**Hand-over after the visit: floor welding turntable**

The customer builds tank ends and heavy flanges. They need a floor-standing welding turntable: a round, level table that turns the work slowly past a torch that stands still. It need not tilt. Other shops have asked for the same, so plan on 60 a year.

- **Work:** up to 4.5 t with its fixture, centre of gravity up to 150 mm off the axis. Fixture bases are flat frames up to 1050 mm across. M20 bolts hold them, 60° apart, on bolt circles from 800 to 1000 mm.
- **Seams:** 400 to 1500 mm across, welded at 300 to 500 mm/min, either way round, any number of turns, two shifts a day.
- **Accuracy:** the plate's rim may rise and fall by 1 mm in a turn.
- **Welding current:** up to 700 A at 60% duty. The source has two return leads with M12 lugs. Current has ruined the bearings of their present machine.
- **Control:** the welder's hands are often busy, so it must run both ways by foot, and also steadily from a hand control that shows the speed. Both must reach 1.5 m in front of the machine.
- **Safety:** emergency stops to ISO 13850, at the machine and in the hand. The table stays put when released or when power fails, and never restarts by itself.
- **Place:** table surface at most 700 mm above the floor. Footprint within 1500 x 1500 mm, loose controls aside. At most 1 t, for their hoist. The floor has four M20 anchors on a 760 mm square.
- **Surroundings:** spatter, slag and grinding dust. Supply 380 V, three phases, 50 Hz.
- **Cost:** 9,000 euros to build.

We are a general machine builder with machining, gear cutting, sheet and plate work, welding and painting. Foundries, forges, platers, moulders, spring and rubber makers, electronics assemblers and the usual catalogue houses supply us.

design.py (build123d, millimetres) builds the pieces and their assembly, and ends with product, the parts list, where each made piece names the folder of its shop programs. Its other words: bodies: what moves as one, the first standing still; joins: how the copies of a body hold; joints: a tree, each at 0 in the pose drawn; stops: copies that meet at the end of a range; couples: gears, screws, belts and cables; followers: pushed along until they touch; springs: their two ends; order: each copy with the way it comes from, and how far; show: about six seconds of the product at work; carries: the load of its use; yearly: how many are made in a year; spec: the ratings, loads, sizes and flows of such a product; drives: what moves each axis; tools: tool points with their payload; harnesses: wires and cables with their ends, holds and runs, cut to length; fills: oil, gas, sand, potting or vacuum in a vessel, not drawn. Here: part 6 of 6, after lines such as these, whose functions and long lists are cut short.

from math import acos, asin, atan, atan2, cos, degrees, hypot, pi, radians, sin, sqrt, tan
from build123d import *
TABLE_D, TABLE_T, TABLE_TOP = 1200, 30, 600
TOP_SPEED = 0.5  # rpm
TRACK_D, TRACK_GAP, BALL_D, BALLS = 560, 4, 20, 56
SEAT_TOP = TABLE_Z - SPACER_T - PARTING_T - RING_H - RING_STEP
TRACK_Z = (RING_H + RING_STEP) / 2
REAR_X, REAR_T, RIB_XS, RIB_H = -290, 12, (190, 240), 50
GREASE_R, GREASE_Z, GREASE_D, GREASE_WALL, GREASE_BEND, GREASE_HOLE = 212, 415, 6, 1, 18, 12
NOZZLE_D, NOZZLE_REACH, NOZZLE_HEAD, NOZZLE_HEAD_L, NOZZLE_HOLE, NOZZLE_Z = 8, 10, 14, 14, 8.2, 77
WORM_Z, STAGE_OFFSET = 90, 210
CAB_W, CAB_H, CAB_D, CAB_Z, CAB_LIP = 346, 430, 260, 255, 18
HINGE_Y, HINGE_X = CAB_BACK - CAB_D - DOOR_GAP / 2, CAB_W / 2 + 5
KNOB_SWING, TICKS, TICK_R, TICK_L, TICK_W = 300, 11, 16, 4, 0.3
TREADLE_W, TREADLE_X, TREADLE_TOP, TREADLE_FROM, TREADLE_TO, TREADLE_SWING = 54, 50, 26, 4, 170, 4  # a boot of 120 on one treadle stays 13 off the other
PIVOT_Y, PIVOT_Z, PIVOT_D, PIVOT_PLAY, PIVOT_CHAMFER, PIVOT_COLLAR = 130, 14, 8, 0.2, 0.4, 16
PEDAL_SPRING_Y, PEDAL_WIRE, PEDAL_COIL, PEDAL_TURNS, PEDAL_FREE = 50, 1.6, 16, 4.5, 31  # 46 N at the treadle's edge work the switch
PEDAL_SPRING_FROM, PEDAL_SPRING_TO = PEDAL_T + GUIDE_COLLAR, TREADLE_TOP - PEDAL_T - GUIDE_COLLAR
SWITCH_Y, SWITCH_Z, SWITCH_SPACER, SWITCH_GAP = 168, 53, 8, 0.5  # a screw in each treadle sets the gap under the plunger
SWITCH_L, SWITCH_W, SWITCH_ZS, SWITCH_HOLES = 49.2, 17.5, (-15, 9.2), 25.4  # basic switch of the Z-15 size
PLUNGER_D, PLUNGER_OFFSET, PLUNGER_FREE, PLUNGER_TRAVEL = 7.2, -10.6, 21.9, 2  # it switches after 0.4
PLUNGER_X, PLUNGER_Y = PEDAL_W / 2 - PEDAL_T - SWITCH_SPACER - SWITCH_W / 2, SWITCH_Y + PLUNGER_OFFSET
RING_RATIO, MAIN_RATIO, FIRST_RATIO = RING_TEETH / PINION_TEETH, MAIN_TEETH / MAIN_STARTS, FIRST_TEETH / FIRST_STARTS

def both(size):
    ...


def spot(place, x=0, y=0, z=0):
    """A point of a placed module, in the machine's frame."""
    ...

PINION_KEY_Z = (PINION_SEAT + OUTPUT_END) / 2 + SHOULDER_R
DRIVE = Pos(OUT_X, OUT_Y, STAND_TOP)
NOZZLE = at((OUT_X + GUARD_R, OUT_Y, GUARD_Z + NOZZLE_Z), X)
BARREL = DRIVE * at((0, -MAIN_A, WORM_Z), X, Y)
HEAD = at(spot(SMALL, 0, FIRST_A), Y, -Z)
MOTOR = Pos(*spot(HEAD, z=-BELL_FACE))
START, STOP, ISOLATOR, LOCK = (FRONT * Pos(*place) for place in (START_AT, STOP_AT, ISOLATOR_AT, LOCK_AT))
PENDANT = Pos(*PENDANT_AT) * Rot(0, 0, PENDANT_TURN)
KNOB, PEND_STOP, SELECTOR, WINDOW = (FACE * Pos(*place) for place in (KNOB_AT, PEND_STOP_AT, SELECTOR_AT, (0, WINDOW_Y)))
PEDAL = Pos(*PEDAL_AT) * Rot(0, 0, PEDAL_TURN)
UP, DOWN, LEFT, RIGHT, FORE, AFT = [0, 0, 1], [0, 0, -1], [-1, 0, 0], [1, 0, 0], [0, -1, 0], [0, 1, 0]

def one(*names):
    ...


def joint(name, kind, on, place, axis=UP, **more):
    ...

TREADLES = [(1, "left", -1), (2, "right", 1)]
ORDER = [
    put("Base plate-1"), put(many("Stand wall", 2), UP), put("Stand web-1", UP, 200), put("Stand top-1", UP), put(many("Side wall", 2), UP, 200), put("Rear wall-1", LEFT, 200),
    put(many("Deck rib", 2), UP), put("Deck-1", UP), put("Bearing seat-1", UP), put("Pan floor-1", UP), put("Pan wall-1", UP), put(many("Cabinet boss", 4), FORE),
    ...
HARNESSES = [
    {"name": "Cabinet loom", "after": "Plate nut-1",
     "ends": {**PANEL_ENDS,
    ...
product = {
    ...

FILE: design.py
    "joints": [
        joint("table", "hinge", "frame", Pos(0, 0, SEAT_TOP + TRACK_Z)),
        joint("pinion", "hinge", "frame", DRIVE * Pos(0, 0, WORM_Z)),
        joint("main worm", "hinge", "frame", BARREL),
        joint("motor", "hinge", "frame", HEAD),
        joint("pendant", "slide", "frame", PENDANT, FORE, range=[0, 450], loose=True),
        joint("pedal", "slide", "frame", PEDAL, FORE, range=[0, 350], loose=True),
        joint("door", "hinge", "frame", Pos(HINGE_X, HINGE_Y, CAB_Z), range=[0, 180], after={"lock": 90, "pendant": 450, "pedal": 350}, holds_by="hand"),
        joint("lock", "hinge", "door", LOCK, range=[0, 90], holds_by=one("Lock case", "Lock plug")),
        joint("isolator", "hinge", "door", ISOLATOR, range=[0, 90], holds_by=one("Isolator plate", "Isolator knob")),
        joint("start button", "slide", "door", START, DOWN, range=[0, 3]),
        joint("stop button", "slide", "door", STOP, DOWN, range=[0, 4], holds_by=one("Stop button case", "Stop button head")),
        joint("speed knob", "hinge", "pendant", KNOB, DOWN, range=list(both(KNOB_SWING)), holds_by=one("Potentiometer", "Potentiometer shaft")),
        joint("selector", "hinge", "pendant", SELECTOR, DOWN, range=[-45, 45], holds_by=one("Selector case", "Selector knob")),
        joint("pendant stop", "slide", "pendant", PEND_STOP, DOWN, range=[0, 3], holds_by=one("Pendant stop case", "Pendant stop head")),
        *[joint(f"{name} treadle", "hinge", "pedal", PEDAL * Pos(side * TREADLE_X, PIVOT_Y, PIVOT_Z), RIGHT, range=[0, TREADLE_SWING]) for k, name, side in TREADLES],
        *[joint(f"{name} plunger", "slide", "pedal", PEDAL * Pos(side * PLUNGER_X, PLUNGER_Y, SWITCH_Z + SWITCH_ZS[0]), range=[0, PLUNGER_TRAVEL]) for k, name, side in TREADLES],
    ],
    "stops": [{"joint": f"{name} treadle", "at": end, "between": [f"Treadle-{k}", "Pedal base-1"]} for k, name, side in TREADLES for end in (0, TREADLE_SWING)],
    "couples": [
        {"follows": "pinion", "drive": "table", "ratio": -RING_RATIO, "between": one("Pinion", "Slewing gear ring")},
        {"follows": "main worm", "drive": "pinion", "ratio": -MAIN_RATIO, "between": one("Main worm", "Main wheel")},
        {"follows": "motor", "drive": "main worm", "ratio": FIRST_RATIO, "between": one("Input worm", "First wheel")},
    ],
    "followers": [{"joint": f"{name} plunger", "between": [f"Microswitch plunger-{k}", f"Setting screw-{k}"], "toward": -1} for k, name, side in TREADLES],
    "springs": [{"copy": f"Treadle spring-{k}", "from": ["pedal", spot(PEDAL, side * TREADLE_X, PEDAL_SPRING_Y, PEDAL_SPRING_FROM)],
                 "to": [f"{name} treadle", spot(PEDAL, side * TREADLE_X, PEDAL_SPRING_Y, PEDAL_SPRING_TO)]} for k, name, side in TREADLES],
    # 5.15 N m at 1390 rpm through 2675 : 1, at 0.8, 0.55 and 0.95 for the three stages; the inverter could allow half as much again, but its torque limit is set lower, by test
    "drives": [{"joint": "table", "by": one("Motor case", "Motor rotor"), "rated": 5700, "peak": 8600, "speed": 6 * TOP_SPEED, "brake": False}],
    "tools": [{"on": "Faceplate-1", "at": [200, 0, TABLE_TOP], "payload_kg": 5000}],
    "carries": [{"on": ["Faceplate-1"], "newtons": 49000}],
    "fills": [{"in": "Main housing-1", "of": "mineral oil", "litres": 2}, {"in": "Small housing-1", "of": "mineral oil", "litres": 0.7}],
    "order": ORDER,
    "harnesses": HARNESSES,
    "show": [
        {"move": {"start button": 3}, "seconds": 0.3}, {"move": {"start button": 0, "speed knob": 120}, "seconds": 0.6},
        {"move": {"right treadle": TREADLE_SWING}, "seconds": 0.3}, {"move": {"table": 200}, "seconds": 3.2, "steady": True},
        {"move": {"right treadle": 0, "selector": -45}, "seconds": 0.4}, {"move": {"table": 120}, "seconds": 1.4, "steady": True},
    ],
    "spec": {
        "grams": 800000,
        "size": [1314, 1482, TABLE_TOP],  # with pendant and pedal where they lie
        "volts": 380, "watts": 750,
        "work": [{"drive": "motor", "by": "motor", "out": "table", "travel": 360, "newtons": 2000000, "rated": 5150}],
        "loads": [{"on": "Faceplate-1", "newtons": 49000, "way": DOWN, "at": [200, 0, TABLE_TOP]}],
        "flows": [{"of": "grease", "bar": 40, "in": [REAR_X - 14, 0, GREASE_Z], "out": [BALL_D - TRACK_D / 2, 0, SEAT_TOP + TRACK_Z], "bore": 1.5},
                  {"of": "grease", "bar": 40, "in": spot(NOZZLE, z=NOZZLE_HEAD_L + 9), "out": spot(NOZZLE, z=1 - NOZZLE_REACH), "bore": 1.5}],
        "mates": [["Motor bell-1", "IEC 80 B5 input"], ["Motor case-1", "IEC 80 B5 motor", spot(MOTOR), AFT], ["Output shaft-1", "keyed shaft 50", spot(DRIVE, z=PINION_KEY_Z), DOWN],
                  ["Pinion-1", "keyed hub 50"], ["Wheel hub-1", "keyed hub 70"], ["First wheel-1", "keyed hub 35"], ["Door-1", "22 hole", spot(START), AFT]],
    },
}
